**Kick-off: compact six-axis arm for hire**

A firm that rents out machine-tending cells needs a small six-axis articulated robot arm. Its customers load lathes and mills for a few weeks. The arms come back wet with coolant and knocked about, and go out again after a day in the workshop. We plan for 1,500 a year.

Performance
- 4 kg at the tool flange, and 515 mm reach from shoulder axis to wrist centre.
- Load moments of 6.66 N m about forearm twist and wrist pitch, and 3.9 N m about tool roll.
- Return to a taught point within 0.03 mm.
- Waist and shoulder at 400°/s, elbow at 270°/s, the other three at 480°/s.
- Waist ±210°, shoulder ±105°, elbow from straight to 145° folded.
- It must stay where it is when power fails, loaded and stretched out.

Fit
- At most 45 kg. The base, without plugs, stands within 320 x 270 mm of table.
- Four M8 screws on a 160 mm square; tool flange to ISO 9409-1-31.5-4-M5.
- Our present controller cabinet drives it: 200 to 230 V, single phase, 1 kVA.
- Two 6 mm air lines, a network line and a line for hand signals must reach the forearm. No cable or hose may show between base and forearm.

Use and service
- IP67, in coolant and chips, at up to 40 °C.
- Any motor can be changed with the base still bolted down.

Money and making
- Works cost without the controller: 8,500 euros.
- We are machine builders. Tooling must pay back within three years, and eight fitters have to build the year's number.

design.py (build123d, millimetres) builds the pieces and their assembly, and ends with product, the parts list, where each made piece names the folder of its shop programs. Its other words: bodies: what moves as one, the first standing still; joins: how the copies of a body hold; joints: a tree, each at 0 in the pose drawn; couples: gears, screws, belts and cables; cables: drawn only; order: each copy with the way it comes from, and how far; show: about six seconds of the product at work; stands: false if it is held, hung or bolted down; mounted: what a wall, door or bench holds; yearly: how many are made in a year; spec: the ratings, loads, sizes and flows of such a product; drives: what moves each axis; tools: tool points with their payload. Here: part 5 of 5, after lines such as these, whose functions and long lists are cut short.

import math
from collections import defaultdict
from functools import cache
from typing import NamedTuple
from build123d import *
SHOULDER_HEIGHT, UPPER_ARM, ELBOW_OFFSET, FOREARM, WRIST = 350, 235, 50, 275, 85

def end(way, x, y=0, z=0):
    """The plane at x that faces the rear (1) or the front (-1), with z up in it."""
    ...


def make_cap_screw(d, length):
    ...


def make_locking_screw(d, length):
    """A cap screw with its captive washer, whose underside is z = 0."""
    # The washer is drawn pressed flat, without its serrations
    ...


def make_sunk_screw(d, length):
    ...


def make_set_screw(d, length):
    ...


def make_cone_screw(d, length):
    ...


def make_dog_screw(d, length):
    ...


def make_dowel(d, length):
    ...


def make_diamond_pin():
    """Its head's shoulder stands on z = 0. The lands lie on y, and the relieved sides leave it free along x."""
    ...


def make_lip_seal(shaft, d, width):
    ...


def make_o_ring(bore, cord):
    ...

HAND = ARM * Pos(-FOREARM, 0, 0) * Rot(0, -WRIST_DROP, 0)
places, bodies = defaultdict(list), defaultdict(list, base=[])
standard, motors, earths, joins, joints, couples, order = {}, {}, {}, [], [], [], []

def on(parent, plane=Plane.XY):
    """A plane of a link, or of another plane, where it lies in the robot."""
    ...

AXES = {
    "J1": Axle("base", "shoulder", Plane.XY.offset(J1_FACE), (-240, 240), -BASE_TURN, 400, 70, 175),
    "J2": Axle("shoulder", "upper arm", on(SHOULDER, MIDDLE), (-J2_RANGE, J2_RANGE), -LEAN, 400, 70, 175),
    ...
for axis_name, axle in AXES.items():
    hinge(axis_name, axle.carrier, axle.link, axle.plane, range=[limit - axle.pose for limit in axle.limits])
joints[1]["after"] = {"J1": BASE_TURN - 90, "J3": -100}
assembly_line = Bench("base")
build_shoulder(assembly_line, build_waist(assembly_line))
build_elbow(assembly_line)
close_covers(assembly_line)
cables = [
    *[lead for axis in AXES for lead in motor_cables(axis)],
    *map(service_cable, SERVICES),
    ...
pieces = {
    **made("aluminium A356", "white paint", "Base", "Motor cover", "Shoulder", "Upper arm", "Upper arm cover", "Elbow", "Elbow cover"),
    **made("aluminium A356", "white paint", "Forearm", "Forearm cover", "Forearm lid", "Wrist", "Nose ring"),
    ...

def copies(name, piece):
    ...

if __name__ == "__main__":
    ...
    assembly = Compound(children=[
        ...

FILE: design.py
        *copies("Cap screw M3x30", make_cap_screw(3, 30)),  # Cap screw M3x30
        *copies("Cap screw M4x10", make_cap_screw(4, 10)),  # Cap screw M4x10
        *copies("Cap screw M4x12", make_cap_screw(4, 12)),  # Cap screw M4x12
        *copies("Cap screw M4x16", make_cap_screw(4, 16)),  # Cap screw M4x16
        *copies("Cap screw M4x20", make_cap_screw(4, 20)),  # Cap screw M4x20
        *copies("Cap screw M4x25", make_cap_screw(4, 25)),  # Cap screw M4x25
        *copies("Cap screw M4x30", make_cap_screw(4, 30)),  # Cap screw M4x30
        *copies("Cap screw M4x35", make_cap_screw(4, 35)),  # Cap screw M4x35
        *copies("Cap screw M8x12", make_cap_screw(8, 12)),  # Cap screw M8x12
        *copies("Cone screw M4x8", make_cone_screw(4, 8)),  # Cone screw M4x8
        *copies("Dog screw M8x12", make_dog_screw(8, 12)),  # Dog screw M8x12
        *copies("Dowel 2.5x14", make_dowel(2.5, 14)),  # Dowel 2.5x14
        *copies("Dowel 5x12", make_dowel(5, 12)),  # Dowel 5x12
        *copies("Diamond pin", make_diamond_pin()),  # Diamond pin
        *copies("Lip seal 15x25", make_lip_seal(15, 25, 3)),  # Lip seal 15x25
        *copies("Lip seal 25x37", make_lip_seal(25, 37, 5)),  # Lip seal 25x37
        *copies("Lip seal 40x52", make_lip_seal(40, 52, 5)),  # Lip seal 40x52
        *copies("Lip seal 50x65", make_lip_seal(50, 65, 5)),  # Lip seal 50x65
        *copies("Lip seal 60x80", make_lip_seal(60, 80, 5)),  # Lip seal 60x80
        *copies("Lip seal 70x90", make_lip_seal(70, 90, 5)),  # Lip seal 70x90
        *copies("Lip seal 85x110", make_lip_seal(85, 110, 6)),  # Lip seal 85x110
        *copies("Lip seal 110x125", make_lip_seal(110, 125, 7)),  # Lip seal 110x125
        *copies("Locking screw M4x8", make_locking_screw(4, 8)),  # Locking screw M4x8
        *copies("Locking screw M4x10", make_locking_screw(4, 10)),  # Locking screw M4x10
        *copies("Locking screw M5x12", make_locking_screw(5, 12)),  # Locking screw M5x12
        *copies("O-ring 25x1.5", make_o_ring(25, 1.5)),  # O-ring 25x1.5
        *copies("O-ring 50x1.5", make_o_ring(50, 1.5)),  # O-ring 50x1.5
        *copies("O-ring 56x1", make_o_ring(56, 1)),  # O-ring 56x1
        *copies("O-ring 66x1", make_o_ring(66, 1)),  # O-ring 66x1
        *copies("O-ring 70x1.5", make_o_ring(70, 1.5)),  # O-ring 70x1.5
        *copies("O-ring 81x1", make_o_ring(81, 1)),  # O-ring 81x1
        *copies("O-ring 108x1", make_o_ring(108, 1)),  # O-ring 108x1
        *copies("Plug screw M8x8", make_set_screw(8, 8)),  # Plug screw M8x8
        *copies("Sealing screw M3x12", make_cap_screw(3, 12)),  # Sealing screw M3x12
        *copies("Set screw M3x4", make_set_screw(3, 4)),  # Set screw M3x4
        *copies("Set screw M4x4", make_set_screw(4, 4)),  # Set screw M4x4
        *copies("Set screw M4x5", make_set_screw(4, 5)),  # Set screw M4x5
        *copies("Sunk screw M3x6", make_sunk_screw(3, 6)),  # Sunk screw M3x6
        *copies("Sunk screw M3x8", make_sunk_screw(3, 8)),  # Sunk screw M3x8
        *copies("Sunk screw M3x10", make_sunk_screw(3, 10)),  # Sunk screw M3x10
        *copies("Sunk screw M4x8", make_sunk_screw(4, 8)),  # Sunk screw M4x8
        *copies("Sunk screw M4x12", make_sunk_screw(4, 12)),  # Sunk screw M4x12
    ])

product = {
    "name": "Compact six-axis articulated arm, 4 kg",
    "yearly": 1500,
    "pieces": pieces,
    "bodies": bodies,
    "joins": joins,
    "joints": joints,
    "couples": couples,
    "drives": [  # J6's belt and mitre pair pass the J5 pivot: its motor turns with J5 too, which the couples leave to "with"
        {"joint": axis, "by": [motors[axis].stator, motors[axis].rotor], "rated": a.rated, "peak": a.peak, "speed": a.speed, "brake": True, **({"with": "J5"} if axis == "J6" else {})}
        for axis, a in AXES.items()
    ],
    "tools": [{"on": "Tool flange-1", "at": on(HAND, end(-1, -WRIST)).origin, "payload_kg": 4}],
    # The controller has a cabinet of its own (200 to 230 V, single phase, 1 kVA) and reaches the two sockets under the connector cover.
    #   Drive bus 310 V DC, six servo stages -> power socket -> one orange cable a motor (U, V, W, earth, brake pair):
    #     J1, J2      400 W, 2.6 A, peak 9 A, 0.5 mm2 cores      J3, J4, J5   100 W, 0.8 A, peak 2.5 A, 0.25 mm2 cores
    #     J6          50 W, 0.6 A, peak 1.9 A, 0.25 mm2 cores    the socket's pins bear 10 A
    #   Earth: six green and yellow 0.75 mm2 leads from the power socket end under screws of their own on connector plate, base, shoulder,
    #     upper arm, elbow and forearm; each motor is screwed to one of these on bare metal, and its cable's earth core ends on the stator's iron
    #   Brake rail 24 V 2 A, one switched output a brake -> the same cables -> a short black lead from stator socket to brake:
    #     J1, J2      0.33 A each                                J3 to J6     0.25 A each; all close without current
    #   Encoder rail 5 V 1.5 A -> signal socket -> encoder board J7, fuse F1 -> its plugs J1 to J6 -> one black cable an encoder:
    #     0.1 A each, with an RS-485 pair to that axis's servo stage
    #   Backup rail 3.6 V, 0.3 mA: three cells -> red lead -> board J8, a diode for each cell, fuse F2, R1 -> the same encoder cables
    #   Hand signals 24 V 1 A: signal socket -> grey cable -> forearm port. Network: base port -> green cable -> forearm port
    #   Air 0.54 MPa: two unions on the connector plate -> blue hoses -> two plugged unions under the forearm's lid; the relief valve vents a leak
    #   The controller fuses its supply and each rail, and trips a stage at overcurrent.
    #   The stop buttons on controller and pendant open two contactors in the drive bus and cut the brake rail. The arm has no fan.
    "cables": cables,
    "order": order,  # the loom goes in before the covers, saddles and connector plate; it has no step of its own
    "show": [
        {"move": {"J1": -45, "J2": 55, "J3": -10, "J5": 8, "J6": -90}, "seconds": 1.2},
        {"move": {"J2": 20, "J3": -15, "J5": 48}, "seconds": 0.8},
        {"move": {"J1": 70, "J2": 10, "J3": -45, "J4": 90, "J5": 20, "J6": 90}, "seconds": 1.4},
        {"move": {"J2": 60, "J3": -60, "J5": -90, "J6": 270}, "seconds": 1.2},
        {"move": {axis: 0 for axis in AXES}, "seconds": 1.4},
    ],
    "stands": False,
    "mounted": ["Base-1"],
    "spec": {
        "grams": 39000,  # with loom, grease and paint
        "volts": 230,  # with the watts, what the controller takes
        "watts": 1000,
        "ip": 67,
        "mates": [["Tool flange-1", "PCD 31.5"], ["Base-1", "holes 160"]],
        "loads": [{"joint": axis, "newton_metres": moment} for axis, moment in (("J4", 6.66), ("J5", 6.66), ("J6", 3.9))],
    },
}
